Hand-over note after the customer visit.

The customer hires out assembly and packing cells by the month. They need a ceiling-mounted SCARA robot arm. Units are moved often, bolted up by different crews and come back with torn cables. Volume: 150 a year.

**Work**
- Reach 700 mm, payload 10 kg including gripper.
- Any point from 320 to 700 mm from the shoulder axis, 100° to either side.
- Vertical stroke at least 200 mm, covered in 0.4 s with full load.
- Full load at full reach swung through 90° in 0.8 s, once every 2.5 s, two shifts.
- Gripper and part, 0.1 kg m² about the vertical, turned half a turn in 0.5 s.
- Repeatability ±0.03 mm.

**Fitting in**
- The gantry is two beams, 180 mm clear between them. M12 threads in their undersides, 156 mm along by 202 mm across; two 8 mm dowels midway, 202 mm apart.
- The arm must swing under the beams. Raised shaft end at most 650 mm below their undersides; nothing over 230 mm above them, cable plug apart.
- Grippers clamp on a 25 h7 shaft, 30 mm long.
- Three 6 mm air lines and an 8-pole M12 signal socket on the forearm.
- Their cabinet has four 230 V servo drives, 2 kW in all. Its cable ends in a 42-pin latched rectangular plug, size 10B.
- Under 50 kg.

**Hard use**
- No cable or hose outside the arm.
- Motors and arm cables changed on site with hand tools; zero restored there without measuring gear.
- Position remembered through three months in store.

**Safety**
- ISO 10218-1.
- The load must not drop when power fails, but a person must be able to free it under key control.
- Cell builders must be able to bolt on mechanical limits for the swing.

The designer's answer:

**What the brief asks of each axis**

I take 10 kg of payload at 0.70 m, about 17 kg of forearm at 0.55 m and 10 kg of upper arm at 0.2 m. That gives 4.9 + 5.1 + 0.4 kg m², say 13 with rotor and input shaft. These masses are estimates until a unit is weighed.

- Shoulder: 90° in 0.8 s needs 4 × 1.57 / 0.8² = 9.8 rad/s², so 127 N m. One move every 2.5 s gives 127 × √0.32 = 72 N m effective.
- Elbow, held straight during that swing: about 48 N m.
- Lift: 200 mm in 0.4 s needs 5 m/s². With 13 kg moving, that is 13 × (9.8 + 5) = 192 N.
- Roll: 0.1 × 4π / 0.5² = 5.0 N m.

**1. Hang the forearm low enough to pass the beams**

The base stands up between the beams, and the flange is bolted from below. The housing's lip is 175 mm wide in the 180 mm gap.

The lift needs a cover 337 mm high on the forearm. With the links only 50 mm apart, its top would rise above the beams' undersides. A steel spacer therefore sets the links 173 mm apart. The cover then ends 11 mm under the flange and 31 mm under the beams.

The spacer is C45 tube, 63 mm outside. At its thinnest wall (bore 51), 258 N m of tilt gives 258,000 / 14,000 mm³ = 18 MPa. Steel is chosen for stiffness.

**2. Give the forearm the longer share of the reach**

The axes stand 315 and 385 mm apart. Idler, roll motor, lift screw and shaft sit in line on the forearm, at 161, 228, 291 and 385 mm from the elbow. At ±135° the elbow brings the tool in to 276 mm from the shoulder.

**3. Take every line through the joints**

Solid reducers with an outside conduit would be simpler, but that conduit is what hire crews tear off. Shoulder and elbow therefore get hat-type strain wave units on hollow shafts, with the motor beside the axis on a 5M belt. Acetal sleeves keep the lines off the spinning shafts: 30 mm bore for twelve lines at the shoulder, 24 mm for ten at the elbow.

| | Shoulder | Elbow |
|---|---|---|
| Motor | 750 W, 2.39 N m | 400 W, 1.27 N m |
| Belt × gear | 42/28 × 51 = 76.5 | 30/28 × 51 = 54.6 |
| Rated / peak at the joint | 76 / 216 N m | 39 / 98 N m |
| Needed | 127 N m | 48 N m |

The drives' current limits set these peaks to what the reducers bear. Each reducer's crossed roller bearing carries the arm, so no second joint bearing is planned. The elbow's is rated 258 N m (see weak spots). The shoulder's bears 9.8 × (10 × 0.7 + 17 × 0.55 + 10 × 0.2) = 180 N m at rest, and its rating must still be checked against that and the pull at full speed.

**4. Separate the lift screw from the tool shaft**

One shaft with both screw and spline grooves would be compact, but a gripper crash would then ruin the lift screw too. I use a plain 25 mm ball spline for the tool and a 15 × 20 ball screw 94 mm behind it.

The price is a tilting moment: 500 N × 0.094 m = 47 N m at peak force. A size 20 rail block takes it, rated 200 N m. At 192 N the motor gives 0.61 N m of its 1.27, friction and its own rotor apart. Holding 13 kg takes 0.41 N m, and the spring brake holds 1.6.

The shaft runs in the spline nut below and in a preloaded bearing pair in the carriage above. Urethane buffers stand in line with the shaft, 3 mm beyond each end of the 220 mm stroke.

**5. Gear the roll in two belt stages**

The 200 W motor gives 0.64 N m, so about 9:1 is needed. One 5M stage from 18 teeth would need a 160-tooth wheel, 255 mm across, in a link 110 mm wide inside. Two stages, 80/24 and 48/18, give 8.9:1 and fit. The joint has 5.2 N m rated and 9 N m peak.

**6. Make the links closed boxes**

Link 1 is 144 × 80 mm and link 2 is 126 × 70 mm, both 6063-T6. If link 2 had its most cut-away section along its whole length, the payload would bend it 98 × 385³ / (3 × 69,000 × 750,000) = 0.036 mm. This sag is steady, so it does not spoil repeatability.

**7. Let damaged pieces part on site**

- All forearm lines but the earth wire part at a panel under the elbow hood, with six connectors and three air fittings. Each kind of connector has its own section, so kinds cannot be swapped. The lift's and the roll's are of one size, and crossing them could drop the load. The roll's therefore have a rib for a key where the lift's have a cut corner, and neither takes the other's plug. The plugs at the two motors themselves are still alike, and must be coded too before release.
- An 8 mm setting pin restores zero at shoulder and elbow, a 3 mm pin at the roll. The lift is zeroed on its upper buffer.
- Two lithium cells keep the encoders' count: 2 × 2,400 mAh / 1 mA = 4,800 h.
- M8 threads under flange and link 1 take the cell builder's stop blocks.
- The brake release button sits deep in a collar, and is live only through the cabinet's key switch.

**Making, at 150 a year**

- Links: extruded with 0.5 mm to spare above and below, then milled, so the joint seats are flat and parallel.
- Base housing: sand-cast A356, 5 mm walls, tapering 8 mm per side over its height.
- Base flange: sawn and milled S235.
- Neck and elbow hub: turned 6061. Elbow ring, spacer and spindle: turned C45.
- Input shafts: 42CrMo4, hardened under the seals and ground.
- Lift base, column, carriage and idler frame: milled 6061. The carriage's two bores share one set-up, as do the idler frame's.
- Brackets and guard: 2 mm galvanised sheet. Lids and caps: 3 mm 5052.
- Three covers: moulded PC-ABS V0, 2.5 mm walls, with steel sleeves under the screws.
- Bought: motors, reducers, screw, spline, rail, bearings, belts, pulleys and connectors.

**Assembly**

1. Build the shoulder gear on its shaft and bolt it under the flange; add neck, sleeve, motor and belt.
2. Build link 1 with elbow gear, motor, partition and plug panel; bolt it to the neck through its service opening.
3. Fit elbow hub and spacer.
4. On the bench, fit cable guard, idler, spindle and motors to link 2.
5. Build the lift, set it on link 2 and push the tool shaft up into its carriage. At the bottom of its stroke, pick the carriage's shim until the shaft runs free, then tighten carriage and ball nut. Tighten the top plate with the nut at the top.
6. Bolt link 2 to the spacer; thread and tie the lines; tension the belts.
7. Close housing, covers and lids; set zero with the pins.

**Check against the brief**

- Reach 700 mm, inner radius 276 mm, shoulder ±120°: met.
- Payload 10 kg: met by the torques and forces above if the shoulder bearing's rating suffices, but fast combined moves are slowed (see below).
- Stroke 220 mm: met. 0.4 s: met by calculation, 192 N against 350 N rated.
- 90° in 0.8 s: peak torque met. Two shifts of it to be tested, as 72 N m effective against 76 rated is too close for estimated masses.
- Half turn in 0.5 s: torque met, 5.0 N m against 9 peak. Settling to be tested, as the load has some 60 times the rotor's inertia.
- Repeatability ±0.03 mm: to be tested.
- Beam gap and bolt pattern: met. Shaft end 587 mm below the beams, connector levers 205 mm above their undersides: met.
- Shaft 25 mm, 35 mm free below its collar: met, with the spline's shaft ordered to h7. Air lines and socket on the forearm's rear: met.
- Mass 43 kg, perhaps 2 kg more with the harness: met.
- Motors 1,750 W of the cabinet's 2 kW, 42-pin connector: met. Whether its drives singly give 4.2, 2.6, 2.6 and 1.6 A and read these encoders is a question to the buyer.
- Lines inside the arm: met up to the connections on the forearm's rear. Missed from there on, as the gripper's own lines run outside to the tool. The buyer must say whether they may. The life of the inner lines is not shown: at the elbow they twist 135° either way within 228 mm between ties, so cables and tubes must be picked for that twist and then run through as many cycles as two shifts a day make in their planned life.
- Three months in store: met by calculation, 200 days.
- Load held: met, 0.41 N m against the brake's 1.6. Stop threads: there, but whether four M8 screws hold a block against a swing at 350°/s, ½ × 13 × 6.1² = 242 J, must be checked. Key-controlled release: met while the cabinet has 24 V. For a mains failure, a 24 V back-up supply with a 1.2 Ah battery must come with each robot, to feed only the cabinet's key switch, but is not in the parts list yet; an hour's release at 0.3 A takes a quarter of it. Until it is fitted there, release in a mains failure is missed. ISO 10218-1 as a whole: missed until shoulder and elbow have end stops (see below), and then to be tested with the cabinet.
- Site repair: met for the elbow and lift motors and most of the forearm's lines. The roll motor and its leads need the tall cover off, which must rise to about 300 mm above the beams' undersides to clear the lift: met only where that height is free, as the brief grants just 230 mm; elsewhere the robot must come down. Missed where there is no access above the beams: the shoulder motor and the upper ends of all lines from base to elbow lie under a housing that lifts upward, so the robot must come down. Four M8 threads under the flange, 100 mm apart along the beams, are there for a lifting cradle, so that nobody carries 45 kg overhead and these repairs can be done beside the cell. With the arm pinned straight, the weight hangs 0.23 m ahead of the front two and pulls on the rear two with 441 × 0.23 / 0.1 / 2 = 507 N each, which M8 bears easily. The cradle itself still has to be worked out: it must pass either side of the arm and stand firm under that overhang.
- Zero by pins: met, but 0.05 mm of play at 78 mm radius becomes 0.45 mm at full reach, and the elbow's pin can add 0.3 mm. Fine points must be taught again. The lift's buffer yields, so the force that presses the shaft against it for zeroing must be laid down, and the scatter measured.

**Weak spots**

- Shoulder and elbow have no brakes and no built-in stops. The cabinet limits them, and the pins lock them for transport. If the cabinet fails, a swinging arm can strike someone or wind up its lines, so both joints need end stops of their own, worked out for full load at full speed, which leave the M8 threads to the cell builder. The model has neither these stops nor the lifting cradle yet, and both hold up its release.
- Fast combined moves overload the elbow bearing. At 300°/s and 450°/s together, with the arm straight and the shaft down, the payload pulls 746 N at 0.6 m. That is 447 N m against 258, so the controller holds the two together to 200°/s and 300°/s, which leaves 447 × (2/3)² = 199 N m.
- Changing the spindle belt means taking out the shaft, the lift motor and the idler.
- Three moulds for 150 sets a year are not costed, which must be done before release.

design.py (build123d, millimetres) builds the pieces and their assembly, and ends with product, the parts list, where each made piece names the folder of its shop programs. Its other words: bodies: what moves as one, the first standing still; joins: how the copies of a body hold; joints: a tree, each at 0 in the pose drawn; stops: copies that meet at the end of a range; couples: gears, screws, belts and cables; cables: drawn only; order: each copy with the way it comes from, and how far; show: about six seconds of the product at work; stands: false if it is held, hung or bolted down; mounted: what a wall, door or bench holds; yearly: how many are made in a year; spec: the ratings, loads, sizes and flows of such a product; drives: what moves each axis; tools: tool points with their payload. Part 1 of 4:

FILE: design.py
"""Ceiling-mounted four-axis SCARA robot, reach 700 mm, payload 10 kg."""
import math
from types import SimpleNamespace as Sizes

from build123d import *


# ---------------------------------------------------------------- general
FIT = 0.03  # a pilot is this much under its bore
PRESS = 0.02  # a seat is this much under the ring or pin that is pressed into it
TIGHT = 0.01  # a journal is this much over its bearing's bore (k5), a small seat as much under the ring (N6)
SLIP = 0.01  # a seat in which a bearing's ring slides is this much over it (H7)
LEAD = 0.5  # lead-in chamfer
EDGE_BREAK = 0.4  # chamfer of milled edges that a hand meets
PITCH = {3: 0.5, 4: 0.7, 5: 0.8, 6: 1.0, 8: 1.25}
CLEAR = {3: 3.4, 4: 4.5, 5: 5.5, 6: 6.6, 12: 13.5}
HEAD_ROOM = {3: 6.5, 4: 8, 5: 10, 6: 11, 12: 20}
CAP_HEAD = {3: (5.5, 2.5), 4: (7, 3), 5: (8.5, 4), 6: (10, 5)}  # ISO 4762: head, key
SINK = 2.24  # ISO 10642: head over thread
UP, DOWN = 1, -1
FLIP = Rot(180, 0, 0)
ON_FLOOR = (Align.CENTER, Align.CENTER, Align.MIN)
HANGING = (Align.CENTER, Align.CENTER, Align.MAX)


def ring(d, n, start=0, x=0):
    """n places on a circle of diameter d round (x, 0)."""
    turns = [math.radians(start + 360 * k / n) for k in range(n)]
    return [(x + d / 2 * math.cos(t), d / 2 * math.sin(t)) for t in turns]


def four(dx, dy, x=0, y=0):
    return [(x + i * dx, y + j * dy) for i, j in ((1, 1), (-1, 1), (-1, -1), (1, -1))]


def pair(x, y):
    return [(x, y), (x, -y)]


def shifted(spots, x, y=0):
    return [(u + x, v + y) for u, v in spots]


def toothed(pitch, width, teeth, n1, n2):
    """An HTD belt round two pulleys, with the distance of their axes."""
    r1, r2, c = n1 * pitch / math.tau, n2 * pitch / math.tau, teeth * pitch / 3
    for _ in range(20):
        lean = math.asin((r1 - r2) / c)
        c = (teeth * pitch - r1 * (math.pi + 2 * lean) - r2 * (math.pi - 2 * lean)) / (2 * math.cos(lean))
    return Sizes(pitch=pitch, width=width, teeth=teeth, n1=n1, n2=n2, r1=r1, r2=r2, c=c, lean=lean, **HTD[pitch])


# ---------------------------------------------------------------- axes
ARM_1, ARM_2 = 315, 385
J1_RANGE, J2_RANGE, J4_RANGE = 120, 135, 360
STROKE, OVERTRAVEL = 220, 3  # of the lift, which stands at its top; free way from each end of the stroke to a buffer
MOUNT_Z = 567  # underside of the base flange over the quill's tip
LINK_GAP = 173
# Zero holes: a setting pin passes both sides of a joint at its zero, and so restores it after a change of belt, motor or cells
ZERO_D, ZERO_J1, ZERO_J2, ZERO_DEEP = 8, (56, 54), (41, 47), 8
ZERO_J4_D, ZERO_J4_TURN, ZERO_J4_DEEP = 3, 60, 4
# Threads for the stop blocks with which a cell's builder bounds shoulder and elbow (ISO 10218-1, 5.12): under the flange, and under link 1 from the elbow
STOP_M, STOP_THREAD, STOP_J1, STOP_J2 = 8, 12, four(15, 20, 100), four(12, 14, 80)

# ---------------------------------------------------------------- bought units
HTD = {5: dict(back=1.17, land=0.57, tooth=[(0.58, 1.94), (1.07, 1.61), (1.44, 0.97), (1.8, 0)], groove=(1.85, 0.25)),
       3: dict(back=0.8, land=0.38, tooth=[(0.35, 1.15), (0.65, 0.94), (0.88, 0.55), (1.1, 0)], groove=(1.14, 0.12))}
BELT_J1, BELT_J2 = toothed(5, 15, 75, 42, 28), toothed(5, 15, 75, 30, 28)
BELT_SPINDLE, BELT_ROLL = toothed(5, 15, 123, 48, 18), toothed(3, 9, 100, 24, 80)
PULLEY_RIM, PULLEY_HUB = 2, 8  # beside the belt on each side, with the flange; length of a hub
MOTOR_750 = Sizes(frame=80, length=92, pilot=70, circle=90, m=5, ear=8, shaft=19, out=35, key=(6, 2.5), grams=2200, leads={"Power": DOWN, "Encoder": UP})
MOTOR_400 = Sizes(frame=60, length=84.5, pilot=50, circle=70, m=4, ear=6.5, shaft=14, out=30, key=(5, 2), grams=1100, leads={"Power": UP, "Encoder": UP})
MOTOR_200 = Sizes(frame=60, length=67.5, pilot=50, circle=70, m=4, ear=6.5, shaft=11, out=30, key=(4, 1.5), grams=750, leads={"Power": UP, "Encoder": UP})
MOTOR_LIFT = Sizes(frame=60, length=114, pilot=50, circle=70, m=4, ear=6.5, shaft=14, out=30, key=None, grams=1500, leads={"Power": UP, "Encoder": UP, "Brake": UP})  # with brake
PLUG_OUT, PLUG_SIDE, PLUG_LONG = 6, 7.5, 12  # a motor's lead: off its frame, off its middle, from the socket
PLUG_WALL, PLUG_KEY = 1.5, 2
# Each kind of lead has a keyed socket of its own section, which takes no other kind's plug; on a motor it stands off the middle and in from the rear
LEADS = {"Power": Sizes(wide=10, high=10, d=6, side=-PLUG_SIDE, back=42), "Encoder": Sizes(wide=7, high=12, d=5, side=PLUG_SIDE, back=12),
         "Brake": Sizes(wide=5, high=13, d=3, side=0, back=70), "User": Sizes(wide=8.5, high=11, d=5),
         # On the plug panel the roll's connectors are as large as the lift's, but have a rib for a key: half its width, height
         "Roll power": Sizes(wide=10, high=10, rib=(2, 1.5)), "Roll encoder": Sizes(wide=7, high=12, rib=(2, 1.5))}
B6809, B6807, B7907, B7904, B6900, B7001 = (45, 58, 7), (35, 47, 7), (35, 55, 10), (20, 37, 9), (10, 22, 6), (12, 28, 8)  # bore, outside, width
SEAL_WIDE, SEAL_WALL, SEAL_GAP, SEAL_GRIP = 4, 3.5, 0.5, 0.2
GEAR_RATIO = 51  # 50:1 gear with its flexspline held
CIRCLIP_48, CIRCLIP_38 = (45.5, 1.75, 1.85, 5, 6.9), (36, 1.75, 1.85, 4.2, 5.8)  # DIN 471: groove, ring, width of the groove, back, lug

# Hat-type strain wave units, sizes 32 and 25, with the catalogue's outsides and bolt circles. z = 0 is the seat of the housing
J1 = Sizes(od=142, ring=25.5, race=108, lip=[], foot=[(108, 38), (111, 38), (111, 44)], height=44, flex=80, pilot=84, spigot=1.5, m=5, circle=132, out_circle=100,
           wave=13, hub=48, collar=53, circlip=CIRCLIP_48, bearing=B6809, bore=36, top=48, o_top=117, o_out=89)
J2 = Sizes(od=110, ring=16, race=78, lip=[(81, 16), (81, 18)], foot=[(78, 18.3), (82, 18.3), (82, 23), (86, 25), (86, 34, LEAD)], height=34, flex=62, pilot=65, spigot=0, m=4, circle=102, out_circle=77,
           wave=10, hub=38, collar=43, circlip=CIRCLIP_38, bearing=B6807, bore=29, top=43, o_top=89, o_out=68.5)
GEAR_SCREWS, GEAR_THREAD, OUT_SCREWS, OUT_THREAD = 12, 12, 16, 10  # round the housing and round the output, and the depth of their tapped holes
GEAR_SUNK, GEAR_RELIEF = 2, 1  # each housing is piloted on its rim, and its diaphragm flexes clear of the seat
# A wave generator is keyed (DIN 6885) between a collar and a circlip, both clear of the balls and cage of its flexible bearing, bore 59 or 45
WAVE_UP, WAVE_KEY = 3, 8
# An input shaft's outer rings lie between two shoulders, which take the wave generator's thrust both ways. A shim over the upper ring is picked to leave the float
INPUT_SHIM, INPUT_FLOAT, SHIM_BAND = 0.5, 0.05, 3
SHIM_ROOM = INPUT_SHIM + INPUT_FLOAT
INPUT_TAIL, INPUT_FLAT, INPUT_ROOT = 16.5, 0.6, 0.35  # of an input shaft below its lower shoulder; flat for the set screw; left in its corners

# ---------------------------------------------------------------- base
FLANGE_FRONT, FLANGE_REAR, FLANGE_W, FLANGE_T, FLANGE_R = -80, 166, 234, 20, 10
FLANGE_X = (FLANGE_FRONT + FLANGE_REAR) / 2
MOUNT_HOLES = four(78, 101, FLANGE_X)  # M12, ISO 4762
CRADLE_HOLES = four(50, 101, FLANGE_X)  # threads for a lifting cradle, like those for the stop blocks
MOUNT_DOWELS, MOUNT_DOWEL, MOUNT_DOWEL_DEEP = pair(FLANGE_X, 101), 8, 10  # ISO 2338
EARTH_Y, EARTH_Z, EARTH_THREAD = -80, 10, 6
EARTH_STUD, EARTH_TAG_T, EARTH_BARREL, EARTH_WASHER_T = (38, 40), 0.8, (8, 12), 0.5
EARTH_LINK_1, EARTH_LINK_2 = (-158, -28), (58, 36)  # each link's own earth screw, on its floor
EARTH_ELBOW = (-14 - ARM_1, 35)  # on link 1's floor, where link 2's earth wire begins
BAR_AT, BAR_WAYS, BAR_PITCH, BAR_W, BAR_H, BAR_LUG, BAR_SPAN = (-2, 54), 10, 5.5, 10, 10, 1.5, 70  # earth bar, beside the connector
BAR_SCREWS, BAR_POINTS = ring(BAR_SPAN, 2), [((k - (BAR_WAYS - 1) / 2) * BAR_PITCH, 0) for k in range(BAR_WAYS)]
EARTH_BOSSES, EARTH_BOSS_D, EARTH_BOSS_H = shifted(BAR_SCREWS, *BAR_AT), 12, 3  # they carry the bar under the housing's roof, and earth the housing
HOUSING_X, HOUSING_L, HOUSING_W, HOUSING_H, HOUSING_TAPER, HOUSING_R = 44.5, 223, 158, 168, 8, 8
HOUSING_LIP, HOUSING_LIP_T, HOUSING_EDGE, HOUSING_ROOT = 8.5, 4, 3, 2
HOUSING_WALL, BOSS_D, BOSS_H = 5, 16, 22
HOUSING_SCREWS = pair(-58, 70) + pair(26, 73) + pair(147, 70)
SOCKET_AT, SOCKET_CUT, SOCKET_R, SOCKET_DEEP = (-2, 25), (65, 35), 3.5, 20  # rectangular connector, size 10B
SOCKET_SCREWS = four(41.5, 16, *SOCKET_AT)
AIR_BASE = [(-34 + 20 * k, -16) for k in range(3)]
AIR_M, AIR_PITCH, AIR_HIGH, AIR_TAIL, AIR_HOLE = 10, 1, 13.5, 16, 10.2
HATCH_X, HATCH_L, HATCH_W, HATCH_R, HATCH_OPENING = 96, 98, 112, 6, (88, 94)  # over the shoulder motor
HATCH_SCREWS = four(38, 51.5)
MOUNT_J1 = Sizes(motor=MOTOR_750, long=88, high=44, tunnel=74, wide=84, feet=108, screws=four(28, 48))
MOUNT_J2 = Sizes(motor=MOTOR_400, long=70, high=40, tunnel=56, wide=64, feet=88, screws=four(22, 38))
MOUNT_DECK, MOUNT_FOOT, SLOT_TRAVEL = 8, 10, 4
BLOCK_L, BLOCK_W, BLOCK_H, BLOCK_GAP, JACK_Z, JACK_L = 10, 24, 10, 6, 5.5, 25
BLOCK_SCREWS = pair(0, 7)
BELT_J1_Z, BELT_J2_Z = 40, 29  # over the flange's underside, over link 1's
SHEET, BEND_R, TAB_W, POST_H, BOARD_POST_H = 2, 2, 20, 35, 8
CLINCH_HOLE = 4.2  # for self-clinching nuts and standoffs M3
BRACKET_FRONT, BRACKET_REAR, BRACKET_W, BRACKET_MOUTH, BRACKET_TAB = -56, 28, 126, 22, 23
BRACKET_POSTS = pair(8, 58) + pair(-50, 14)  # clear of the jack screw's key
BOARD_AT, BOARD_L, BOARD_W, BOARD_T = (-12, -45), 70, 32, 1.6
BOARD_HOLES = four(31, 12)
BOARD_TRUNK, BOARD_CELLS = (-8, 0), (29, 0)  # its sockets
BOARD_ENCODERS = four(9.5, 9, *BOARD_TRUNK)
HOLDER_L, HOLDER_W, HOLDER_FLOOR, CELL_Y = 57, 33, 3, 8  # under the hatch
HOLDER_SCREWS, CELLS = [(-32.5, 10), (32.5, -10)], pair(0, CELL_Y)
HATCH_TAPPED = [(-y, -x) for x, y in HOLDER_SCREWS]
BUNDLE_J1, BUNDLE_J2 = 13.5, 11  # radius of the harness at its ties

# ---------------------------------------------------------------- neck and link 1
NECK_D, NECK_H = 113, 53
NECK_WEB, LINK_PILOT, LINK_SPIGOT, LINK_CIRCLE, NECK_SCREWS = 17, 60, 4, 76, 8
DOWEL, DOWEL_L, DOWEL_X = 5, 12, 47.5
NECK_DOWEL = ring(LINK_CIRCLE, 1)
SLEEVE_J1 = Sizes(od=34, bore=30, flange=56, circle=46, long=151)
SLEEVE_J2 = Sizes(od=27, bore=24, flange=50, circle=40, long=108)
SLEEVE_FLANGE = 3
LINK_1 = Sizes(wide=144, flat=136, high=80, front=-379, rear=82, room=126, floor=10, roof=10, screws=four(64, 36))  # x from the shoulder
LINK_2 = Sizes(wide=126, flat=117, high=70, front=-443, rear=72, room=110, floor=10, roof=8, screws=four(54.5, 31))  # x from the elbow
LINK_EDGE, LINK_ROOM_R, CAP_T = 1.5, 4, 3
LINK_SKIN = 0.5  # extruded on top and underside and milled off, so that the joints' seats are flat and parallel
OPENING_D, LID_D, LID_T, LID_PLAY = 88, 108, 3, 0.6
LID_SCREWS = ring(98, 4, 45)
WINDOW_FRONT, WINDOW_REAR, WINDOW_W, WINDOW_R = -345, -152, 98, 6
ACCESS_D, ACCESS_NOTCH = 8, 12
ACCESS_HOLES = ring(J2.circle, GEAR_SCREWS, x=-ARM_1)[5:8]
HOOD_X, HOOD_L, HOOD_W, HOOD_H, HOOD_TAPER, HOOD_R, HOOD_EDGE = -244.5, 193, 100, 60, 2.5, 6, 5
HOOD_LIP_L, HOOD_LIP_W, HOOD_LIP_T = 217, 116, 4
HOOD_SCREWS = four(103, 51)
COVER_WALL = 2.5
COVER_ROOT = COVER_WALL / 2  # radius of the moulded covers' inside corners
LIMITERS = {"Hood": (3, 4, 2), "Tall cover": (3, 4, 3), "Lower cover": (4, 5, 3)}  # steel sleeves that take the screws' clamp off the plastic: screw, outside, length
LIMITER_GRIP = 0.08
DRAFT = 0.01  # slope of the moulded covers' walls
PARTITION_FRONT, PARTITION_REAR, PARTITION_W, PARTITION_TAB = 20, 62, 80, 23
PARTITION_POSTS = pair(27, 31)
# Every line to the forearm parts on the plug panel under the hood, so that the elbow's belt, the twisted length of the harness or the whole forearm can be changed
PANEL_POST_H, PLUG_PANEL_X, PLUG_PANEL_SIZE, PLUG_ROWS, PLUG_COLUMNS = 40, 46.5, (51, 91, 4), (45, 63), (20, 38)
LINE_PLUGS = {"Power": [(PLUG_ROWS[1], PLUG_COLUMNS[1])], "Encoder": [(PLUG_ROWS[1], PLUG_COLUMNS[0])],  # the lift's
              "Roll power": [(PLUG_ROWS[1], -PLUG_COLUMNS[1])], "Roll encoder": [(PLUG_ROWS[1], -PLUG_COLUMNS[0])],
              "User": [(PLUG_ROWS[0], -PLUG_COLUMNS[1])], "Brake": [(PLUG_ROWS[1], 0)]}
LINE_AIR = [(PLUG_ROWS[0], y) for y in (-PLUG_COLUMNS[0], *PLUG_COLUMNS)]
LINE_DEEP, LINE_HIGH, LINE_FLANGE, LINE_WALL, LINE_BARB, LINE_PLAY = 12, 14, 1.5, 0.8, 0.5, 0.2  # a connector: under and over the panel's top
TIE_FOOT, TIE_W, TIE_RISE, TIE_TAB = 28, 24, 13.5, 22
TIE_SCREWS = pair(-19, 6)
TIE_J1_X = -72  # riser of the tie bracket from the axis

# ---------------------------------------------------------------- elbow
RING_D, RING_H, RING_BOSS = 114, 6, 56
RING_T = RING_H - GEAR_SUNK  # between link and reducer
HUB_D, HUB_H, HUB_EDGE = 96, 21, 2
HUB_RIM, HUB_WEB, HUB_SKIRT, HUB_BOSS_H = 5.5, 5.5, 86.5, 27  # the reducer's output is piloted in the rim
SPACER_D, SPACER_FOOT_D, SPACER_FOOT_H, SPACER_CONE_D, SPACER_CONE_H, SPACER_EDGE = 63, 106, 14, 82, 10, 2
SPACER_BORE, SPACER_SEAT, SPACER_SEAT_H, SPACER_TOP_D, SPACER_TOP_T = 48, 51, 33, 86, 6
SPACER_H = LINK_GAP - RING_T - J2.height - HUB_WEB
SPACER_HOLES = ring(J2.out_circle, OUT_SCREWS)
SPACER_BRACKET_W, SPACER_BRACKET_REAR = 44, 46  # for the elbow's lower tie, under three of the screws in link 2's roof

# ---------------------------------------------------------------- link 2: z from its underside
SPINDLE_HOUSING_D, SPINDLE_HOUSING_H = 87, 34
SPINDLE_PILOT, SPINDLE_TOP, SPINDLE_LIP, SPINDLE_CBORE, SPINDLE_RECESS = 64, 17, 50, 8, 15
SPINDLE_SCREWS = ring(76, 6, 30)
# The spindle's bearings are a matched pair, back to back. The ring between them is ground to the measured length of the housing's shoulder, so they keep their maker's preload
SPINDLE_BEARING_Z, SPINDLE_RING_H = -18, 13  # lower bearing; shoulder and ring
SPINDLE_BORE, SPINDLE_SHOULDER, SPINDLE_FLANGE_T, SPINDLE_END, SPINDLE_THREAD = 26, 41, 6, 46, 1.5
SPINDLE_KEY, KEY_W, KEY_DEEP = 14, 4, 2.5  # DIN 6885
NUT_D, NUT_OUT = 40, 49
NUT_FLANGE_D, NUT_FLANGE_T, NUT_PILOT, NUT_PILOT_H = 62, 8, 34, 3
NUT_SCREWS = ring(51, 4, 45)
QUILL_D, QUILL_TIP, QUILL_GROOVE = 25, -149, 3
QUILL_BORE, QUILL_NUT_H = 14, 10
# The spline nut, in the spindle's bearings, guides the quill and takes its tilt. The pair in the carriage, 170 or more above the nut, carries the thrust and steadies the top end.
COLLAR_D, COLLAR_H, COLLAR_Z, COLLAR_SLIT, COLLAR_SCREW_X, COLLAR_SEAT = 54, 16, 35, 2, 19, 7
PULLEY_HOLE, BELT_SPINDLE_Z, BELT_ROLL_Z = 86, 28, 44
IDLER_X = -ARM_2 + BELT_SPINDLE.c
ROLL_X = IDLER_X - BELT_ROLL.c
IDLER_FRONT, IDLER_THROAT, IDLER_REAR, IDLER_W = -16, 43, 65, 34
IDLER_FOOT, IDLER_GAP, IDLER_H, IDLER_D = 7.5, 34, 50.5, 12
IDLER_SCREWS, IDLER_KEY, IDLER_SUNK = pair(48.5, 11) + pair(59.5, 11), 28, 6
IDLER_SLACK, IDLER_TAKE_UP = 8, 2  # forward, to get both belts over their flanges, and back
IDLER_COLLAR, IDLER_SHIM, IDLER_TAIL, IDLER_PITCH = 16, 1, 6.5, 0.75  # a nut on the shaft's tail clamps both pulleys against its collar
DRAW_L, DRAW_W, DRAW_H, DRAW_GAP, DRAW_Z, DRAW_SCREWS = 12, 26, 20, 4, 14, pair(0, 8)  # block of the screw that draws the idler back
DRAW_X = IDLER_X + IDLER_REAR + DRAW_GAP + DRAW_L / 2
ROLL_LID_X, ROLL_LID, ROLL_OPENING, ROLL_LID_SCREWS = 199 - ARM_2, (114, 104), (108, 84), four(40, 47)  # the idler goes in and out here with its belts
GUARD_Y, GUARD_FRONT, GUARD_STEP, GUARD_REAR = 44.5, -262, -190, -95  # wall between the roll belts and the cables
GUARD_EDGE, GUARD_LOW, GUARD_HIGH, GUARD_TOE, GUARD_FOOT = 5, 27, 45, 27, 16
GUARD_SCREWS, GUARD_TIES, GUARD_STACK = [(GUARD_FRONT + GUARD_FOOT / 2, 33), (-119, 33)], (-102, -238), 6
ROLL_PLATE_L, ROLL_PLATE_W, ROLL_PLATE_T, ROLL_WINDOW, CABLE_WAY = 66, 88, 6, (68, 63), (24, 12.5)
ROLL_SCREWS = four(22, 38)  # in slots: the motor stands in the open, and is pulled forward with 100 N to tighten its belt
ROLL_GAP = IDLER_W + 3  # in the plate's rear, for the idler on its way in
LIFT_X = 94  # ball screw behind the quill
LIFT_POCKET, LIFT_SUNK, LIFT_CABLE_WAY, LIFT_CABLE_Y = 62, 3, (38, 11), 41
LIFT_FRONT, LIFT_REAR, LIFT_W, LIFT_T, LIFT_LIP, LIFT_SPIGOT = -70, 26.5, 88, 10, 23, 9
LIFT_SCREWS, LIFT_DOWEL = pair(-62, 38) + pair(-28, 38) + [(20.5, -38)], (-45, -36)  # the dowel clocks the lift to the quill
LIFT_CAP_W, LIFT_CAP_T, LIFT_CAP_HOLE, LIFT_CAP_SCREWS = 38, 3, 19, ring(36, 4, 45)
CAP_SHIM, NIP = 0.3, 0.1  # a shim over the thrust pair and over the quill's pair is picked to stand out of the seat, so that the cap clamps rings of any width
# Profile rail, size 20, and its block
RAIL = Sizes(long=336, wide=20, high=17.5, waist=14.6, pitch=60, holes=6, end=7, hole=6, head=9.5, sunk=8.5)
SLIDER = Sizes(long=77.5, steel=50.5, wide=44, high=30, gap=4.6, screws=four(18, 16), thread=6)
RAIL_X, RAIL_Y, RAIL_SHOULDER, RAIL_PLAY = 46, 15, 3, 2  # its seat from the quill, the edge that it lies against, its gap in the lift's base
COLUMN_STEPS = [(24, 24.5), (52, 29), (82, 42)]  # x at which the column's back steps out to y, within the tall cover
COLUMN_RELIEF, COLUMN_REAR = (66, 22), 120  # its face steps back for the ball nut
COLUMN_SCREWS, COLUMN_DOWELS, TOP_SCREWS = [(61, 22), (90, 32), (112, 32)], [(29.5, 20), (101, 32)], [(61, 22), (90, 32), (106, 32)]
COLUMN_H, COLUMN_SUNK, COLUMN_THREAD = 312.5, 5.5, 14
RAIL_WAY, RAIL_WAY_L = 2 * (RAIL_Y + RAIL_PLAY), 50  # rail and block reach down through link 2's roof
# Both buffers stand in line with the quill. From full speed with the rated load, the lower takes 20 J in 17 mm and the upper 15 J in 11 mm, each with under 3 kN.
# Metal meets metal only after 19 and 12 mm, with the block still on its rail
BUFFER_BORE, BUFFER_D = 27, 40
TOP_BUFFER_D, TOP_BUFFER_H, TOP_BUFFER_DISC, TOP_BUFFER_M, TOP_BUFFER_STUD = 30, 30, 1.5, 6, 6
SCREW_D, SCREW_LEAD, SCREW_END_D, SCREW_END_Z, SCREW_THREAD_Z = 15, 20, 10, 41, 55.5
BALL_NUT_D, BALL_NUT_L, BALL_FLANGE = 28, 36, (48, 40, 10)
BALL_NUT_BORE = BALL_NUT_D + 0.6  # the nut finds its place from the screw before it is tightened
BALL_NUT_SCREWS = ring(38, 4, 45) + ring(38, 2)  # DIN 69051 form B
COUPLING_D, COUPLING_L, COUPLING_Z = 30, 35, 20
CLAMP_SEAT, CLAMP_Y, CLAMP_Z = -5, 10.5, (5.5, COUPLING_L - 5.5)  # the coupling's screws
CARRIAGE_T, CARRIAGE_NOSE, CARRIAGE_R, CARRIAGE_TAIL, CARRIAGE_LIP_D, CARRIAGE_LIP = BALL_NUT_L, 43, 7, 25, 31, 5.5
CHEEK_T, CHEEK_H, CHEEK_FRONT, CHEEK_SUNK = 9, 50, 22.5, 5  # the carriage's side, on the rail's block
CHEEK_SHIM, CHEEK_PLAY = 0.5, 0.5  # they bring the carriage in line with the spline nut: a picked shim across the arm, room to slide along it
QUILL_CAP_HOLE, QUILL_CAP_SCREWS = 32.5, ring(45, 4, 45)
LIFT_TOP = LINK_2.high + LIFT_T
THRUST_TOP = LIFT_TOP + NIP - CAP_SHIM
TOP_PLATE_Z = LIFT_TOP + COLUMN_H
TOP_PLATE_T, TOP_SUNK, TOP_TIP_T, TOP_TIP_X = 9, 4, 7, 30  # its tip is thinner, under the cover's slope
TOP_PLATE_CORNERS = [(-16, -16, 12), (114, -16, 8), (114, 40, 4), (82, 40, 4), (82, 29, 6), (58, 29, 10), (46, 25, 10), (-16, 18, 12)]  # from the quill
TOP_BEARING_Z = TOP_PLATE_Z + (TOP_PLATE_T - B6900[2]) / 2  # the screw's floating end: the outer ring slides in a plain bore
QUILL_L = TOP_PLATE_Z - TOP_BUFFER_H - OVERTRAVEL - QUILL_TIP
QUILL_SHOULDER = QUILL_L - QUILL_NUT_H - 2 * B7904[2]
CARRIAGE_Z = QUILL_TIP + QUILL_SHOULDER - CARRIAGE_LIP
NOSE_T = CARRIAGE_LIP + 2 * B7904[2] + CAP_SHIM - NIP
NUT_SEAT_Z = CARRIAGE_Z + CARRIAGE_T
SLIDER_Z = NUT_SEAT_Z - CHEEK_H / 2
RAIL_Z = TOP_PLATE_Z - LEAD - RAIL.long / 2
BUFFER_H = CARRIAGE_Z - STROKE - OVERTRAVEL - SPINDLE_END
PANEL_AIR, PANEL_SOCKET, PANEL_BUTTON, PANEL_HOLE = [(20 * k, -12) for k in (-1, 0, 1)], (-30, 10), (30, 10), 16.4  # ends of the user's lines, on the rear of link 2

# Tall cover: x from the quill, z from the top of link 2; widths at its foot.
COVER_H, COVER_NOSE_H, COVER_W, COVER_FRONT, COVER_BACK, COVER_BACK_R = 337, 332, 103, -52, 129, 18
COVER_FRONT_R, COVER_EDGE, COVER_SLOPE_X, COVER_SLOPE_R = 135, 8, 70, 150
COVER_FACET_X, COVER_BLEND = -30, 6  # the front corners are cut off at 45 degrees from here, and blended
STEP_H, STEP_BACK, STEP_R = 106, 194, 10
NOSE_X, NOSE_R, BAND_R, NOSE_SPREAD = -13, 29, 31.5, 4
LEDGE = [(76, 200), (73.5, 153), (67, 122), (54, 90), (41, 72), (24, 55), (0, 45), (-28, 40), (-44, 38), (-62, 36)]  # edge of the wide part
LEDGE_ROOT = [(72, 200), (69.5, 154), (63, 124), (51, 93), (38, 75), (22, 58), (-1, 48), (-28, 43), (-44, 41), (-62, 36)]  # the same in the middle, where it meets the band
CREASE = [(45, 342), (42, 251), (39, 212), (34, 182), (28, 154), (17, 123), (8, 107), (-4, 97), (-16, 95)]  # front edge of the band
PLINTH_H, PLINTH_W, PLINTH_FRONT, PLINTH_CORNER, PLINTH_BACK = 19, 110, -56, -43, 203
COVER_SCREWS, COVER_POCKET, COVER_BOSS = pair(-40, 50.5) + pair(198, 50), 6, 10
LOWER_L, LOWER_W, LOWER_H, LOWER_R, LOWER_FLANGE = 75, 90.5, 114, 20, (92, 100, 10, 8)
LOWER_BOSS, LOWER_SCREWS = 12, four(39, 43)

# ---------------------------------------------------------------- heights and places in the robot
GEAR_1_Z = MOUNT_Z + GEAR_SUNK
NECK_Z = GEAR_1_Z - J1.height
LINK_1_Z = NECK_Z - NECK_H - LINK_1.high
GEAR_2_Z = LINK_1_Z - RING_T
HUB_Z = GEAR_2_Z - J2.height
LINK_2_Z = LINK_1_Z - LINK_GAP - LINK_2.high
ELBOW_X = -ARM_1
SCREW_X = LIFT_X - ARM_2  # on link 2


def block_at(mount, x):
    """The tension block in front of a motor mount's foot."""
    return (x - mount.long / 2 - BLOCK_GAP - BLOCK_L / 2, mount.screws[-1][1])


BLOCK_J1, BLOCK_J2 = block_at(MOUNT_J1, BELT_J1.c), block_at(MOUNT_J2, BELT_J2.c - ARM_1)


# ---------------------------------------------------------------- sketches and features that many pieces share
def broken(points):
    """An outline with its chamfers: a corner (a, b, c) is broken by c."""
    out = []
    for k, p in enumerate(points):
        if len(p) == 2:
            out.append(p)
            continue
        for q in (points[k - 1], points[(k + 1) % len(points)]):
            share = p[2] / math.dist(p[:2], q[:2])
            out.append((p[0] + (q[0] - p[0]) * share, p[1] + (q[1] - p[1]) * share))
    return out


def section(points):
    """Half the section of a turned shape, from (diameter, z) or (diameter, z, chamfer)."""
    with BuildSketch(Plane.XZ) as half:
        with BuildLine():
            Polyline(*broken([(p[0] / 2, *p[1:]) for p in points]), close=True)
        make_face()
    return half.sketch


def turned(points):
    with BuildPart() as piece:
        revolve(section(points), Axis.Z)
    return piece.part


def rounded(points, plane=Plane.XY):
    """A polygon whose corners (a, b, r) are rounded."""
    with BuildSketch(plane) as outline:
        with BuildLine():
            Polyline(*[p[:2] for p in points], close=True)
        make_face()
        for p in points:
            if len(p) == 3:
                fillet(vertices().sort_by_distance((p[0], p[1], 0))[0], p[2])
    return outline.sketch


def oblong(long, wide, r, x=0, y=0, z=0):
    with BuildSketch(Plane.XY.offset(z)) as outline:
        with Locations((x, y)):
            RectangleRounded(long, wide, r)
    return outline.sketch


def slots(spots, wide, z, travel=SLOT_TRAVEL):
    with BuildSketch(Plane.XY.offset(z)) as outline:
        with Locations(*spots):
            SlotCenterToCenter(travel, wide)
    return outline.sketch


def plain(d, depth):
    return [(d, 0), (d, depth)]


def seat(d, depth, lead=LEAD):
    return [(d + 2 * lead, 0), (d, lead), (d, depth)]


def tapped(m, depth):
    """A blind thread, drilled three pitches deeper."""
    core = m - PITCH[m]
    return [(m, 0), (m, depth), (core, depth), (core, depth + 3 * PITCH[m])]


def dowel_hole(d, depth):
    """Reamed, and drilled a little deeper."""
    core = round(d - 0.2, 1)
    return [*seat(d, depth, 0.3), (core, depth), (core, depth + 1)]


def eased(shape):
    """A hole with the edge of its mouth broken."""
    return [*seat(shape[0][0], shape[1][1], EDGE_BREAK), *shape[2:]]


def counterbored(m, sunk, depth):
    return [(HEAD_ROOM[m], 0), (HEAD_ROOM[m], sunk), (CLEAR[m], sunk), (CLEAR[m], depth)]


def countersunk(m, depth):
    return [(SINK * m, 0), (CLEAR[m], (SINK * m - CLEAR[m]) / 2), (CLEAR[m], depth)]


def bore_along(starts, way, shape):
    """Holes of a shape, (diameter, depth) from the mouth on, in the piece that is being built."""
    cutter = turned([(0, 0), *shape, (0, shape[-1][1])])
    with Locations(*[Plane(start, z_dir=way) for start in starts]):
        add(cutter, mode=Mode.SUBTRACT)


def holes(spots, z, way, shape):
    bore_along([(x, y, z) for x, y in spots], (0, 0, way), shape)


def bearing_room(gear, z, way, shim=0):
    """Seats of an input shaft's bearing, whose outer ring slides, and of its seal, from z on, as (diameter, z)."""
    d, od, wide = gear.bearing
    shoulder, floor = z + way * (wide + shim), z + way * (wide + shim + SEAL_GAP + SEAL_WIDE)
    return [(od + SLIP, z, LEAD), (od + SLIP, shoulder), (d + 2 * SEAL_WALL, shoulder, 0.3), (d + 2 * SEAL_WALL, floor), (gear.hub, floor)]


def relief_d(gear):
    return gear.race + 2 * GEAR_RELIEF


def gear_room(gear):
    """Inside of the piece over a reducer: pilot for its rim, relief over its diaphragm, bearing and seal."""
    pilot, relief = gear.od + FIT, relief_d(gear)
    return [(pilot, -GEAR_SUNK, LEAD), (pilot, 0), (relief, 0), (relief, GEAR_RELIEF), *bearing_room(gear, GEAR_RELIEF, UP, SHIM_ROOM)]


def keyway(d, z, long):
    """A DIN 6885 keyway toward +x in the shaft that is being built."""
    with BuildSketch(Plane.YZ.offset(d / 2 - KEY_DEEP)) as way:
        with Locations((0, z)):
            SlotOverall(long, KEY_W, rotation=90)
    extrude(way.sketch, amount=KEY_DEEP + 1, mode=Mode.SUBTRACT)


def circlip_groove(bore, groove, wide, depth):
    return [(bore, depth - wide), (groove, depth - wide), (groove, depth), (bore, depth)]


# ---------------------------------------------------------------- base
def flange_outline():
    return oblong(FLANGE_REAR - FLANGE_FRONT, FLANGE_W, FLANGE_R, FLANGE_X)


FLANGE_TAPPED = {5: shifted(MOUNT_J1.screws, BELT_J1.c), 4: BRACKET_POSTS + shifted(BLOCK_SCREWS, *BLOCK_J1) + [EARTH_STUD]}
FLANGE_THREAD, FLANGE_SUNK, MOUNT_SUNK = 11, 6, 12.5


def make_base_flange():
    with BuildPart() as flange:
        extrude(flange_outline(), amount=FLANGE_T)
        chamfer(edges().filter_by(Plane.XY), EDGE_BREAK)
        holes([(0, 0)], 0, UP, [(J1.od + 2, 0), *[(d, z + GEAR_SUNK, *edge) for d, z, *edge in gear_room(J1)], (J1.hub, FLANGE_T)])
        holes(ring(J1.circle, GEAR_SCREWS), FLANGE_T, DOWN, counterbored(5, FLANGE_SUNK, FLANGE_T))
        holes(MOUNT_HOLES, FLANGE_T, DOWN, eased(plain(CLEAR[12], FLANGE_T)))
        holes(MOUNT_HOLES, 0, UP, eased(plain(HEAD_ROOM[12], MOUNT_SUNK)))
        holes(HOUSING_SCREWS, 0, UP, eased(counterbored(5, FLANGE_SUNK, FLANGE_T)))
        holes(MOUNT_DOWELS, FLANGE_T, DOWN, dowel_hole(MOUNT_DOWEL, MOUNT_DOWEL_DEEP))
        holes([ZERO_J1], 0, UP, dowel_hole(ZERO_D, ZERO_DEEP))
        holes(STOP_J1 + CRADLE_HOLES, 0, UP, eased(tapped(STOP_M, STOP_THREAD)))
        for m, spots in FLANGE_TAPPED.items():
            holes(spots, FLANGE_T, DOWN, tapped(m, FLANGE_THREAD))
        bore_along([(FLANGE_FRONT, EARTH_Y, EARTH_Z)], (1, 0, 0), eased(tapped(3, EARTH_THREAD)))  # for a bonding strap to the gantry
    return flange.part


def housing_shell(inset=0, below=0):
    """The base housing's outside, or with an inset its room."""
    slope = 2 * HOUSING_TAPER / HOUSING_H
    with BuildPart() as shell:
        loft([oblong(HOUSING_L - 2 * inset - slope * z, HOUSING_W - 2 * inset - slope * z, HOUSING_R - inset, HOUSING_X, z=z) for z in (-below, HOUSING_H - inset)], ruled=True)
        fillet(edges().group_by(Axis.Z)[-1], HOUSING_EDGE - inset / 5)
    return shell.part


def housing_lip(z=0):
    return oblong(HOUSING_L + 2 * HOUSING_LIP, HOUSING_W + 2 * HOUSING_LIP, HOUSING_R, HOUSING_X, z=z)


def housing_room(below=1):
    with BuildPart() as room:
        add(housing_shell(HOUSING_WALL, below))
        with Locations(*[(x, y, -below) for x, y in HOUSING_SCREWS]):
            add(turned([(0, 0), (BOSS_D, 0), (BOSS_D, below + BOSS_H), (0, below + BOSS_H + BOSS_D / 2)]), mode=Mode.SUBTRACT)
        holes(EARTH_BOSSES, HOUSING_H - HOUSING_WALL, DOWN, [(EARTH_BOSS_D + EARTH_BOSS_H, 0), (EARTH_BOSS_D, EARTH_BOSS_H)])
        fillet([edge for root in faces().filter_by(Plane.XY).sort_by(Axis.Z)[-1].inner_wires() for edge in root.edges()], HOUSING_ROOT)
    return room.part


HOUSING_THREAD = 13


def housing_outside():
    with BuildPart() as housing:
        add(housing_shell())
        extrude(housing_lip(), amount=HOUSING_LIP_T)
        fillet(faces().filter_by(Plane.XY).sort_by(Axis.Z)[1].inner_wires()[0].edges(), HOUSING_ROOT)
    return housing.part


def make_base_housing():
    with BuildPart() as housing:
        add(housing_outside())
        add(housing_room(), mode=Mode.SUBTRACT)
        holes(HOUSING_SCREWS, 0, UP, tapped(5, HOUSING_THREAD))
        extrude(oblong(*SOCKET_CUT, SOCKET_R, *SOCKET_AT, HOUSING_H), amount=-HOUSING_WALL, mode=Mode.SUBTRACT)
        holes(SOCKET_SCREWS, HOUSING_H, DOWN, plain(CLEAR[4], HOUSING_WALL))
        holes(AIR_BASE, HOUSING_H, DOWN, plain(AIR_HOLE, HOUSING_WALL))
        extrude(oblong(*HATCH_OPENING, HATCH_R, HATCH_X, z=HOUSING_H), amount=-HOUSING_WALL, mode=Mode.SUBTRACT)
        holes(shifted(HATCH_SCREWS, HATCH_X), HOUSING_H, DOWN, plain(3, HOUSING_WALL))
        holes(EARTH_BOSSES, HOUSING_H, DOWN, plain(4, HOUSING_WALL + EARTH_BOSS_H))
    return housing.part


def hatch_outline():
    return oblong(HATCH_L, HATCH_W, HATCH_R)


def make_battery_hatch():
    with BuildPart() as hatch:
        extrude(hatch_outline(), amount=LID_T)
        holes(HATCH_SCREWS, LID_T, DOWN, countersunk(3, LID_T))
        holes(HATCH_TAPPED, 0, UP, plain(3, LID_T))
    return hatch.part


def motor_screws(motor, x=0):
    return ring(motor.circle, 4, 45, x)


def motor_mount(mount):
    with BuildPart() as piece:
        Box(mount.long, mount.feet, MOUNT_FOOT, align=ON_FLOOR)
        Box(mount.long, mount.wide, mount.high, align=ON_FLOOR)
        Box(mount.long, mount.tunnel, mount.high - MOUNT_DECK, align=ON_FLOOR, mode=Mode.SUBTRACT)
        holes([(0, 0)], mount.high, DOWN, seat(mount.motor.pilot, MOUNT_DECK))
        holes(motor_screws(mount.motor), mount.high, DOWN, plain(mount.motor.m, MOUNT_DECK))
        extrude(slots(mount.screws, CLEAR[5], 0), amount=MOUNT_FOOT, mode=Mode.SUBTRACT)
    return piece.part


def make_shoulder_motor_mount():
    return motor_mount(MOUNT_J1)


def make_elbow_motor_mount():
    return motor_mount(MOUNT_J2)


def make_tension_block():
    with BuildPart() as block:
        Box(BLOCK_L, BLOCK_W, BLOCK_H, align=ON_FLOOR)
        holes(BLOCK_SCREWS, BLOCK_H, DOWN, plain(CLEAR[4], BLOCK_H))
        bore_along([(-BLOCK_L / 2, 0, JACK_Z)], (1, 0, 0), plain(4, BLOCK_L))
    return block.part


def upright_tab(root, face, high):
    """Side view of a tie tab: it leaves the sheet at x = root and stands up with its outside at x = face."""
    back = face + math.copysign(SHEET, root - face)
    return rounded([(root, 0), (face, 0, BEND_R + SHEET), (face, high), (back, high), (back, SHEET, BEND_R), (root, SHEET)], Plane.XZ)


def bracket_half():
    """One side of the base bracket's plate, from the tab round to the front."""
    return [(-BRACKET_MOUTH, TAB_W / 2), (-BRACKET_MOUTH, BRACKET_MOUTH, 5), (BRACKET_REAR, BRACKET_MOUTH, 4), (BRACKET_REAR, BRACKET_W / 2, 4), (BRACKET_FRONT, BRACKET_W / 2, 4)]


def partition_half():
    return [(PARTITION_FRONT, TAB_W / 2), (PARTITION_FRONT, PARTITION_W / 2, 4), (PARTITION_REAR, PARTITION_W / 2, 4)]


def both_sides(half):
    return half + [(p[0], -p[1], *p[2:]) for p in half[::-1]]


BOARD_POSTS = shifted(BOARD_HOLES, *BOARD_AT)


def make_base_bracket():
    with BuildPart() as bracket:
        extrude(rounded(both_sides(bracket_half())), amount=SHEET, dir=(0, 0, 1))
        extrude(upright_tab(-BRACKET_MOUTH, -BUNDLE_J1, BRACKET_TAB), amount=TAB_W / 2, both=True)
        holes(BRACKET_POSTS, 0, UP, plain(CLEAR[4], SHEET))
        holes(BOARD_POSTS, 0, UP, plain(CLINCH_HOLE, SHEET))
    return bracket.part


def make_battery_board():
    with BuildPart() as board:
        Box(BOARD_L, BOARD_W, BOARD_T, align=ON_FLOOR)
        holes(BOARD_HOLES, 0, UP, plain(3.2, BOARD_T))
    return board.part


# ---------------------------------------------------------------- hollow joints
def wave_z(gear, share=0):
    """Height of a wave generator's underside, or of a share of its width."""
    return WAVE_UP - gear.height + share * gear.wave


def input_profile(gear):
    d, lower = gear.bearing[0], gear.spigot - gear.height
    end, collar, upper = lower - INPUT_TAIL, wave_z(gear), GEAR_RELIEF
    slip, tight, wide = d - PRESS, d + TIGHT, gear.bearing[2]
    return [(gear.bore, end, LEAD), (slip, end, 1), (slip, lower - wide), (tight, lower - wide), (tight, lower, INPUT_ROOT), (gear.hub, lower), (gear.collar, lower + LEAD),
            (gear.collar, collar, 0.3), (gear.hub - FIT, collar, INPUT_ROOT), (gear.hub - FIT, upper, 0.3), (tight, upper, INPUT_ROOT),
            (tight, upper + wide), (slip, upper + wide), (slip, gear.top, 1), (gear.bore, gear.top, LEAD)]


FLAT_W = 10


def flat_z(gear):
    """Middle of the pulley's hub on an input shaft."""
    return gear.top - BELT_J1.width - 2 * PULLEY_RIM - 0.5 - PULLEY_HUB / 2


def input_shaft(gear):
    groove, _, wide, *_ = gear.circlip
    with BuildPart() as shaft:
        revolve(section(input_profile(gear)), Axis.Z)
        revolve(section(circlip_groove(gear.hub + 1, groove, -wide, wave_z(gear, 1))), Axis.Z, mode=Mode.SUBTRACT)
        keyway(gear.hub, wave_z(gear, 0.5), WAVE_KEY)
        with Locations((gear.bearing[0] / 2, 0, flat_z(gear))):
            Box(2 * INPUT_FLAT, gear.bearing[0], FLAT_W, mode=Mode.SUBTRACT)
    return shaft.part


def make_shoulder_input_shaft():
    return input_shaft(J1)


def make_elbow_input_shaft():
    return input_shaft(J2)


def sleeve_profile(sleeve):
    return [(sleeve.bore, -SLEEVE_FLANGE, 1), (sleeve.flange, -SLEEVE_FLANGE), (sleeve.flange, 0), (sleeve.od - 0.1, 0), (sleeve.od - 0.1, sleeve.long, 0.3), (sleeve.bore, sleeve.long, 0.7)]


def cable_sleeve(sleeve):
    with BuildPart() as piece:
        revolve(section(sleeve_profile(sleeve)), Axis.Z)
        holes(ring(sleeve.circle, 3), 0, DOWN, plain(CLEAR[3], SLEEVE_FLANGE))
    return piece.part


def make_shoulder_cable_sleeve():
    return cable_sleeve(SLEEVE_J1)


def make_elbow_cable_sleeve():
    return cable_sleeve(SLEEVE_J2)


def output_inside(gear, sleeve, end):
    """Inside of the piece under a reducer: bearing, seal, room for the shaft's end, bore for the sleeve."""
    floor = gear.spigot - INPUT_TAIL - 1.5
    return [*bearing_room(gear, gear.spigot, DOWN), (gear.hub, floor), (sleeve.od, floor, LEAD), (sleeve.od, end, LEAD)]


NECK_END = -NECK_H - LINK_SPIGOT
NECK_PROFILE = [*output_inside(J1, SLEEVE_J1, NECK_END), (LINK_PILOT - FIT, NECK_END, LEAD), (LINK_PILOT - FIT, -NECK_H), (NECK_D, -NECK_H, LEAD), (NECK_D, 0, 1), (J1.pilot - FIT, 0), (J1.pilot - FIT, J1.spigot, 0.3)]
NECK_BOLTS, NECK_THREAD, SLEEVE_THREAD = ring(LINK_CIRCLE, NECK_SCREWS, 22.5), 12, 6


def make_neck():
    with BuildPart() as neck:
        revolve(section(NECK_PROFILE), Axis.Z)
        holes(ring(J1.out_circle, OUT_SCREWS), -NECK_H, UP, counterbored(5, NECK_H - NECK_WEB, NECK_H))
        holes(NECK_BOLTS, -NECK_H, UP, tapped(6, NECK_THREAD))
        holes(NECK_DOWEL, -NECK_H, UP, dowel_hole(DOWEL - PRESS, DOWEL_L / 2))
        holes(ring(SLEEVE_J1.circle, 3), NECK_END, UP, tapped(3, SLEEVE_THREAD))
    return neck.part


RING_TOP = RING_T + LINK_1.floor
RING_PROFILE = [*gear_room(J2), (J2.hub, RING_TOP, 0.3), (RING_BOSS - FIT, RING_TOP, LEAD), (RING_BOSS - FIT, RING_T), (RING_D, RING_T, LEAD), (RING_D, -GEAR_SUNK, LEAD)]


def make_elbow_ring():
    with BuildPart() as piece:
        revolve(section(RING_PROFILE), Axis.Z)
        holes(ring(J2.circle, GEAR_SCREWS), 0, UP, plain(CLEAR[4], RING_T))
    return piece.part


HUB_FOOT, HUB_PILOT = HUB_RIM - HUB_H, J2.foot[-1][0] + FIT
HUB_PROFILE = [*output_inside(J2, SLEEVE_J2, -HUB_BOSS_H), (SPACER_SEAT - FIT, -HUB_BOSS_H, LEAD), (SPACER_SEAT - FIT, HUB_FOOT), (HUB_D, HUB_FOOT, HUB_EDGE), (HUB_D, HUB_RIM, HUB_EDGE),
               (HUB_PILOT, HUB_RIM, LEAD), (HUB_PILOT, 0)]

def make_elbow_hub():
    with BuildPart() as hub:
        revolve(section(HUB_PROFILE), Axis.Z)
        revolve(section([(SPACER_SEAT - FIT, HUB_FOOT), (HUB_SKIRT + 2 * LEAD, HUB_FOOT), (HUB_SKIRT, HUB_FOOT + LEAD), (HUB_SKIRT, -HUB_WEB), (SPACER_SEAT - FIT, -HUB_WEB)]), Axis.Z, mode=Mode.SUBTRACT)
        holes(SPACER_HOLES, 0, DOWN, plain(CLEAR[4], HUB_WEB))
        holes(ring(SLEEVE_J2.circle, 3), -HUB_BOSS_H, UP, tapped(3, SLEEVE_THREAD))
    return hub.part


SPACER_PROFILE = [(SPACER_BORE, -LINK_SPIGOT, 1), (LINK_PILOT - FIT, -LINK_SPIGOT, LEAD), (LINK_PILOT - FIT, 0), (SPACER_FOOT_D, 0, LEAD), (SPACER_FOOT_D, SPACER_FOOT_H, SPACER_EDGE),
                  (SPACER_CONE_D, SPACER_FOOT_H), (SPACER_D, SPACER_FOOT_H + SPACER_CONE_H), (SPACER_D, SPACER_H - SPACER_TOP_T), (SPACER_TOP_D, SPACER_H - SPACER_TOP_T),
                  (SPACER_TOP_D, SPACER_H, LEAD), (SPACER_SEAT, SPACER_H, LEAD), (SPACER_SEAT, SPACER_H - SPACER_SEAT_H), (SPACER_BORE, SPACER_H - SPACER_SEAT_H)]


def make_spacer():
    with BuildPart() as spacer:
        revolve(section(SPACER_PROFILE), Axis.Z)
        holes(SPACER_HOLES, 0, UP, plain(5, SPACER_FOOT_H + SPACER_CONE_H))  # tapped through; the driver reaches the upper screws through them
        holes(SPACER_HOLES, SPACER_H, DOWN, plain(CLEAR[4], SPACER_TOP_T))
        holes([(DOWEL_X, 0)], 0, UP, dowel_hole(DOWEL - PRESS, DOWEL_L / 2))
    return spacer.part


# ---------------------------------------------------------------- links
def link_outline(link):
    """The outside of a link's extrusion: flat above and below, bowed at the sides."""
    y, z = link.flat / 2, link.high / 2
    with BuildSketch() as outline:
        with BuildLine():
            for side in (1, -1):
                Line((-y, side * z), (y, side * z))
                ThreePointArc((side * y, z), (side * link.wide / 2, 0), (side * y, -z))
        make_face()
        fillet(vertices(), LINK_EDGE)
    return outline.sketch


def link_room(link):
    return oblong(link.room, link.high - link.floor - link.roof, LINK_ROOM_R, y=(link.floor - link.roof) / 2)


CAP_THREAD = 8


def link_tube(link):
    """A length of extrusion, faced above and below, with its cap threads and, round the axis at x = 0, its pilot bore and service opening."""
    end = Plane((link.front, 0, link.high / 2), x_dir=(0, 1, 0), z_dir=(1, 0, 0))
    with BuildPart() as tube:
        extrude(end * link_outline(link), amount=link.rear - link.front, dir=(1, 0, 0))
        extrude(end * link_room(link), amount=link.rear - link.front, dir=(1, 0, 0), mode=Mode.SUBTRACT)
        for x, way in ((link.front, 1), (link.rear, -1)):
            bore_along([(x, y, z + link.high / 2) for y, z in link.screws], (way, 0, 0), tapped(3, CAP_THREAD))
        holes([(0, 0)], link.high, DOWN, seat(LINK_PILOT, link.roof))
        holes([(0, 0)], 0, UP, [*seat(LID_D + LID_PLAY, LID_T, EDGE_BREAK), (OPENING_D, LID_T), (OPENING_D, link.floor)])
        holes(LID_SCREWS, 0, UP, plain(3, link.floor))
    return tube.part


def link_1_window():
    with BuildSketch(Plane.XY.offset(LINK_1.high)) as window:
        with Locations(((WINDOW_FRONT + WINDOW_REAR) / 2, 0)):
            RectangleRounded(WINDOW_REAR - WINDOW_FRONT, WINDOW_W, WINDOW_R)
        with Locations((-ARM_1, 0)):
            SlotOverall(J2.circle + ACCESS_D, ACCESS_NOTCH, rotation=90)
    return window.sketch


LINK_1_TAPPED = {STOP_M: shifted(STOP_J2, -ARM_1), 5: shifted(MOUNT_J2.screws, BELT_J2.c - ARM_1), 4: shifted(PARTITION_POSTS, -ARM_1) + shifted(BLOCK_SCREWS, *BLOCK_J2) + [EARTH_LINK_1, EARTH_ELBOW]}


def make_link_1():
    top, floor, roof = LINK_1.high, LINK_1.floor, LINK_1.roof
    with BuildPart() as link:
        add(link_tube(LINK_1))
        holes(NECK_BOLTS, top, DOWN, plain(CLEAR[6], roof))
        holes(NECK_DOWEL, top, DOWN, plain(DOWEL + PRESS, roof))
        extrude(link_1_window(), amount=-roof, mode=Mode.SUBTRACT)
        holes(ACCESS_HOLES, top, DOWN, plain(ACCESS_D, roof))
        holes(shifted(HOOD_SCREWS, HOOD_X), top, DOWN, plain(3, roof))
        holes([(-ARM_1, 0)], 0, UP, seat(RING_BOSS, floor))
        holes(ring(J2.circle, GEAR_SCREWS, x=-ARM_1), 0, UP, plain(CLEAR[4], floor))
        for m, spots in LINK_1_TAPPED.items():
            holes(spots, 0, UP, plain(m, floor))
        holes(shifted(TIE_SCREWS, TIE_J1_X), 0, UP, countersunk(3, floor))
        holes([ZERO_J1], 0, UP, plain(ZERO_D, top))
        holes(shifted([ZERO_J2], -ARM_1), 0, UP, plain(ZERO_D, floor))
    return link.part


def roll_window():
    with BuildSketch(Plane.XY.offset(LINK_2.high)) as window:
        with Locations((ROLL_X, 0)):
            RectangleRounded(*ROLL_WINDOW, WINDOW_R)
        with Locations((ROLL_X, ROLL_WINDOW[1] / 2)):
            RectangleRounded(CABLE_WAY[0], 2 * CABLE_WAY[1], WINDOW_R)
    return window.sketch


def roll_lid_outline(play=0, x=0):
    return oblong(ROLL_LID[0] + play, ROLL_LID[1] + play, WINDOW_R + play / 2, x)


def lift_cable_way():
    with BuildSketch() as way:
        with Locations((SCREW_X, LIFT_CABLE_Y)):
            SlotOverall(*LIFT_CABLE_WAY)
    return way.sketch


RAIL_WAY_X = (PULLEY_HOLE / 2 + LIFT_X - MOTOR_LIFT.pilot / 2) / 2 - ARM_2
LINK_2_TAPPED = shifted(SPINDLE_SCREWS, -ARM_2) + motor_screws(MOTOR_LIFT, SCREW_X) + shifted(LOWER_SCREWS, SCREW_X)
IDLER_SLOT_X = IDLER_X + (IDLER_SCREWS[0][0] - IDLER_SLACK + IDLER_SCREWS[-1][0] + IDLER_TAKE_UP) / 2
IDLER_SLOTS, IDLER_SLOT_L = pair(IDLER_SLOT_X, IDLER_SCREWS[0][1]), IDLER_SCREWS[-1][0] - IDLER_SCREWS[0][0] + IDLER_SLACK + IDLER_TAKE_UP


def make_link_2():
    top, floor, roof = LINK_2.high, LINK_2.floor, LINK_2.roof
    with BuildPart() as link:
        add(link_tube(LINK_2))
        holes(SPACER_HOLES, top, DOWN, plain(CLEAR[5], roof))
        holes([(DOWEL_X, 0), *shifted([LIFT_DOWEL], SCREW_X)], top, DOWN, plain(DOWEL + PRESS, roof))
        holes([(-ARM_2, 0)], top, DOWN, plain(PULLEY_HOLE, roof))
        holes([(SCREW_X, 0)], top, DOWN, seat(MOTOR_LIFT.pilot, roof))
        extrude(oblong(RAIL_WAY_L, RAIL_WAY, WINDOW_R, RAIL_WAY_X, z=top), amount=-roof, mode=Mode.SUBTRACT)
        holes(shifted(LIFT_SCREWS, SCREW_X), top, DOWN, plain(5, roof))
        holes(shifted(COVER_SCREWS, -ARM_2), top, DOWN, plain(3, roof))
        holes([EARTH_LINK_2], top, DOWN, plain(ACCESS_D, roof))
        holes([ZERO_J2], 0, UP, plain(ZERO_D, top))
        extrude(roll_window(), amount=-roof, mode=Mode.SUBTRACT)
        extrude(slots(shifted(ROLL_SCREWS, ROLL_X), CLEAR[5], top), amount=-roof, mode=Mode.SUBTRACT)
        holes([(-ARM_2, 0)], 0, UP, seat(SPINDLE_PILOT, floor))
        extrude(oblong(LIFT_POCKET, LIFT_POCKET, WINDOW_R, SCREW_X), amount=LIFT_SUNK, mode=Mode.SUBTRACT)
        holes([(SCREW_X, 0)], LIFT_SUNK, UP, seat(MOTOR_LIFT.pilot, floor - LIFT_SUNK))
        extrude(lift_cable_way(), amount=floor, mode=Mode.SUBTRACT)
        holes([*LINK_2_TAPPED, EARTH_LINK_2], 0, UP, plain(4, floor))
        extrude(slots(IDLER_SLOTS, CLEAR[5], 0, IDLER_SLOT_L), amount=floor, mode=Mode.SUBTRACT)
        extrude(slots(IDLER_SLOTS, HEAD_ROOM[5] + 1, 0, IDLER_SLOT_L), amount=IDLER_SUNK, mode=Mode.SUBTRACT)
        chamfer(edges(Select.LAST).group_by(Axis.Z)[0], EDGE_BREAK)
        extrude(roll_lid_outline(LID_PLAY, ROLL_LID_X), amount=LID_T, mode=Mode.SUBTRACT)
        chamfer(edges(Select.LAST).group_by(Axis.Z)[0], EDGE_BREAK)
        extrude(oblong(*ROLL_OPENING, WINDOW_R, ROLL_LID_X), amount=floor, mode=Mode.SUBTRACT)
        holes(shifted(ROLL_LID_SCREWS, ROLL_LID_X), 0, UP, plain(3, floor))
        holes(shifted(DRAW_SCREWS, DRAW_X), 0, UP, countersunk(4, floor))
        holes(GUARD_SCREWS, 0, UP, countersunk(3, floor))
    return link.part


def end_cap(link):
    with BuildPart() as cap:
        extrude(link_outline(link), amount=CAP_T, dir=(0, 0, 1))
        holes(link.screws, CAP_T, DOWN, countersunk(3, CAP_T))
    return cap.part


def make_link_1_cap():
    return end_cap(LINK_1)


def make_link_2_cap():
    return end_cap(LINK_2)


def make_user_panel():
    with BuildPart() as panel:
        add(end_cap(LINK_2))
        holes(PANEL_AIR, 0, UP, plain(AIR_HOLE, CAP_T))
        holes([PANEL_SOCKET, PANEL_BUTTON], 0, UP, plain(PANEL_HOLE, CAP_T))
    return panel.part


def make_service_lid():
    with BuildPart() as lid:
        Cylinder(LID_D / 2, LID_T, align=ON_FLOOR)
        holes(LID_SCREWS, 0, UP, countersunk(3, LID_T))
    return lid.part


def make_roll_lid():
    with BuildPart() as lid:
        extrude(roll_lid_outline(), amount=LID_T)
        holes(ROLL_LID_SCREWS, 0, UP, countersunk(3, LID_T))
    return lid.part
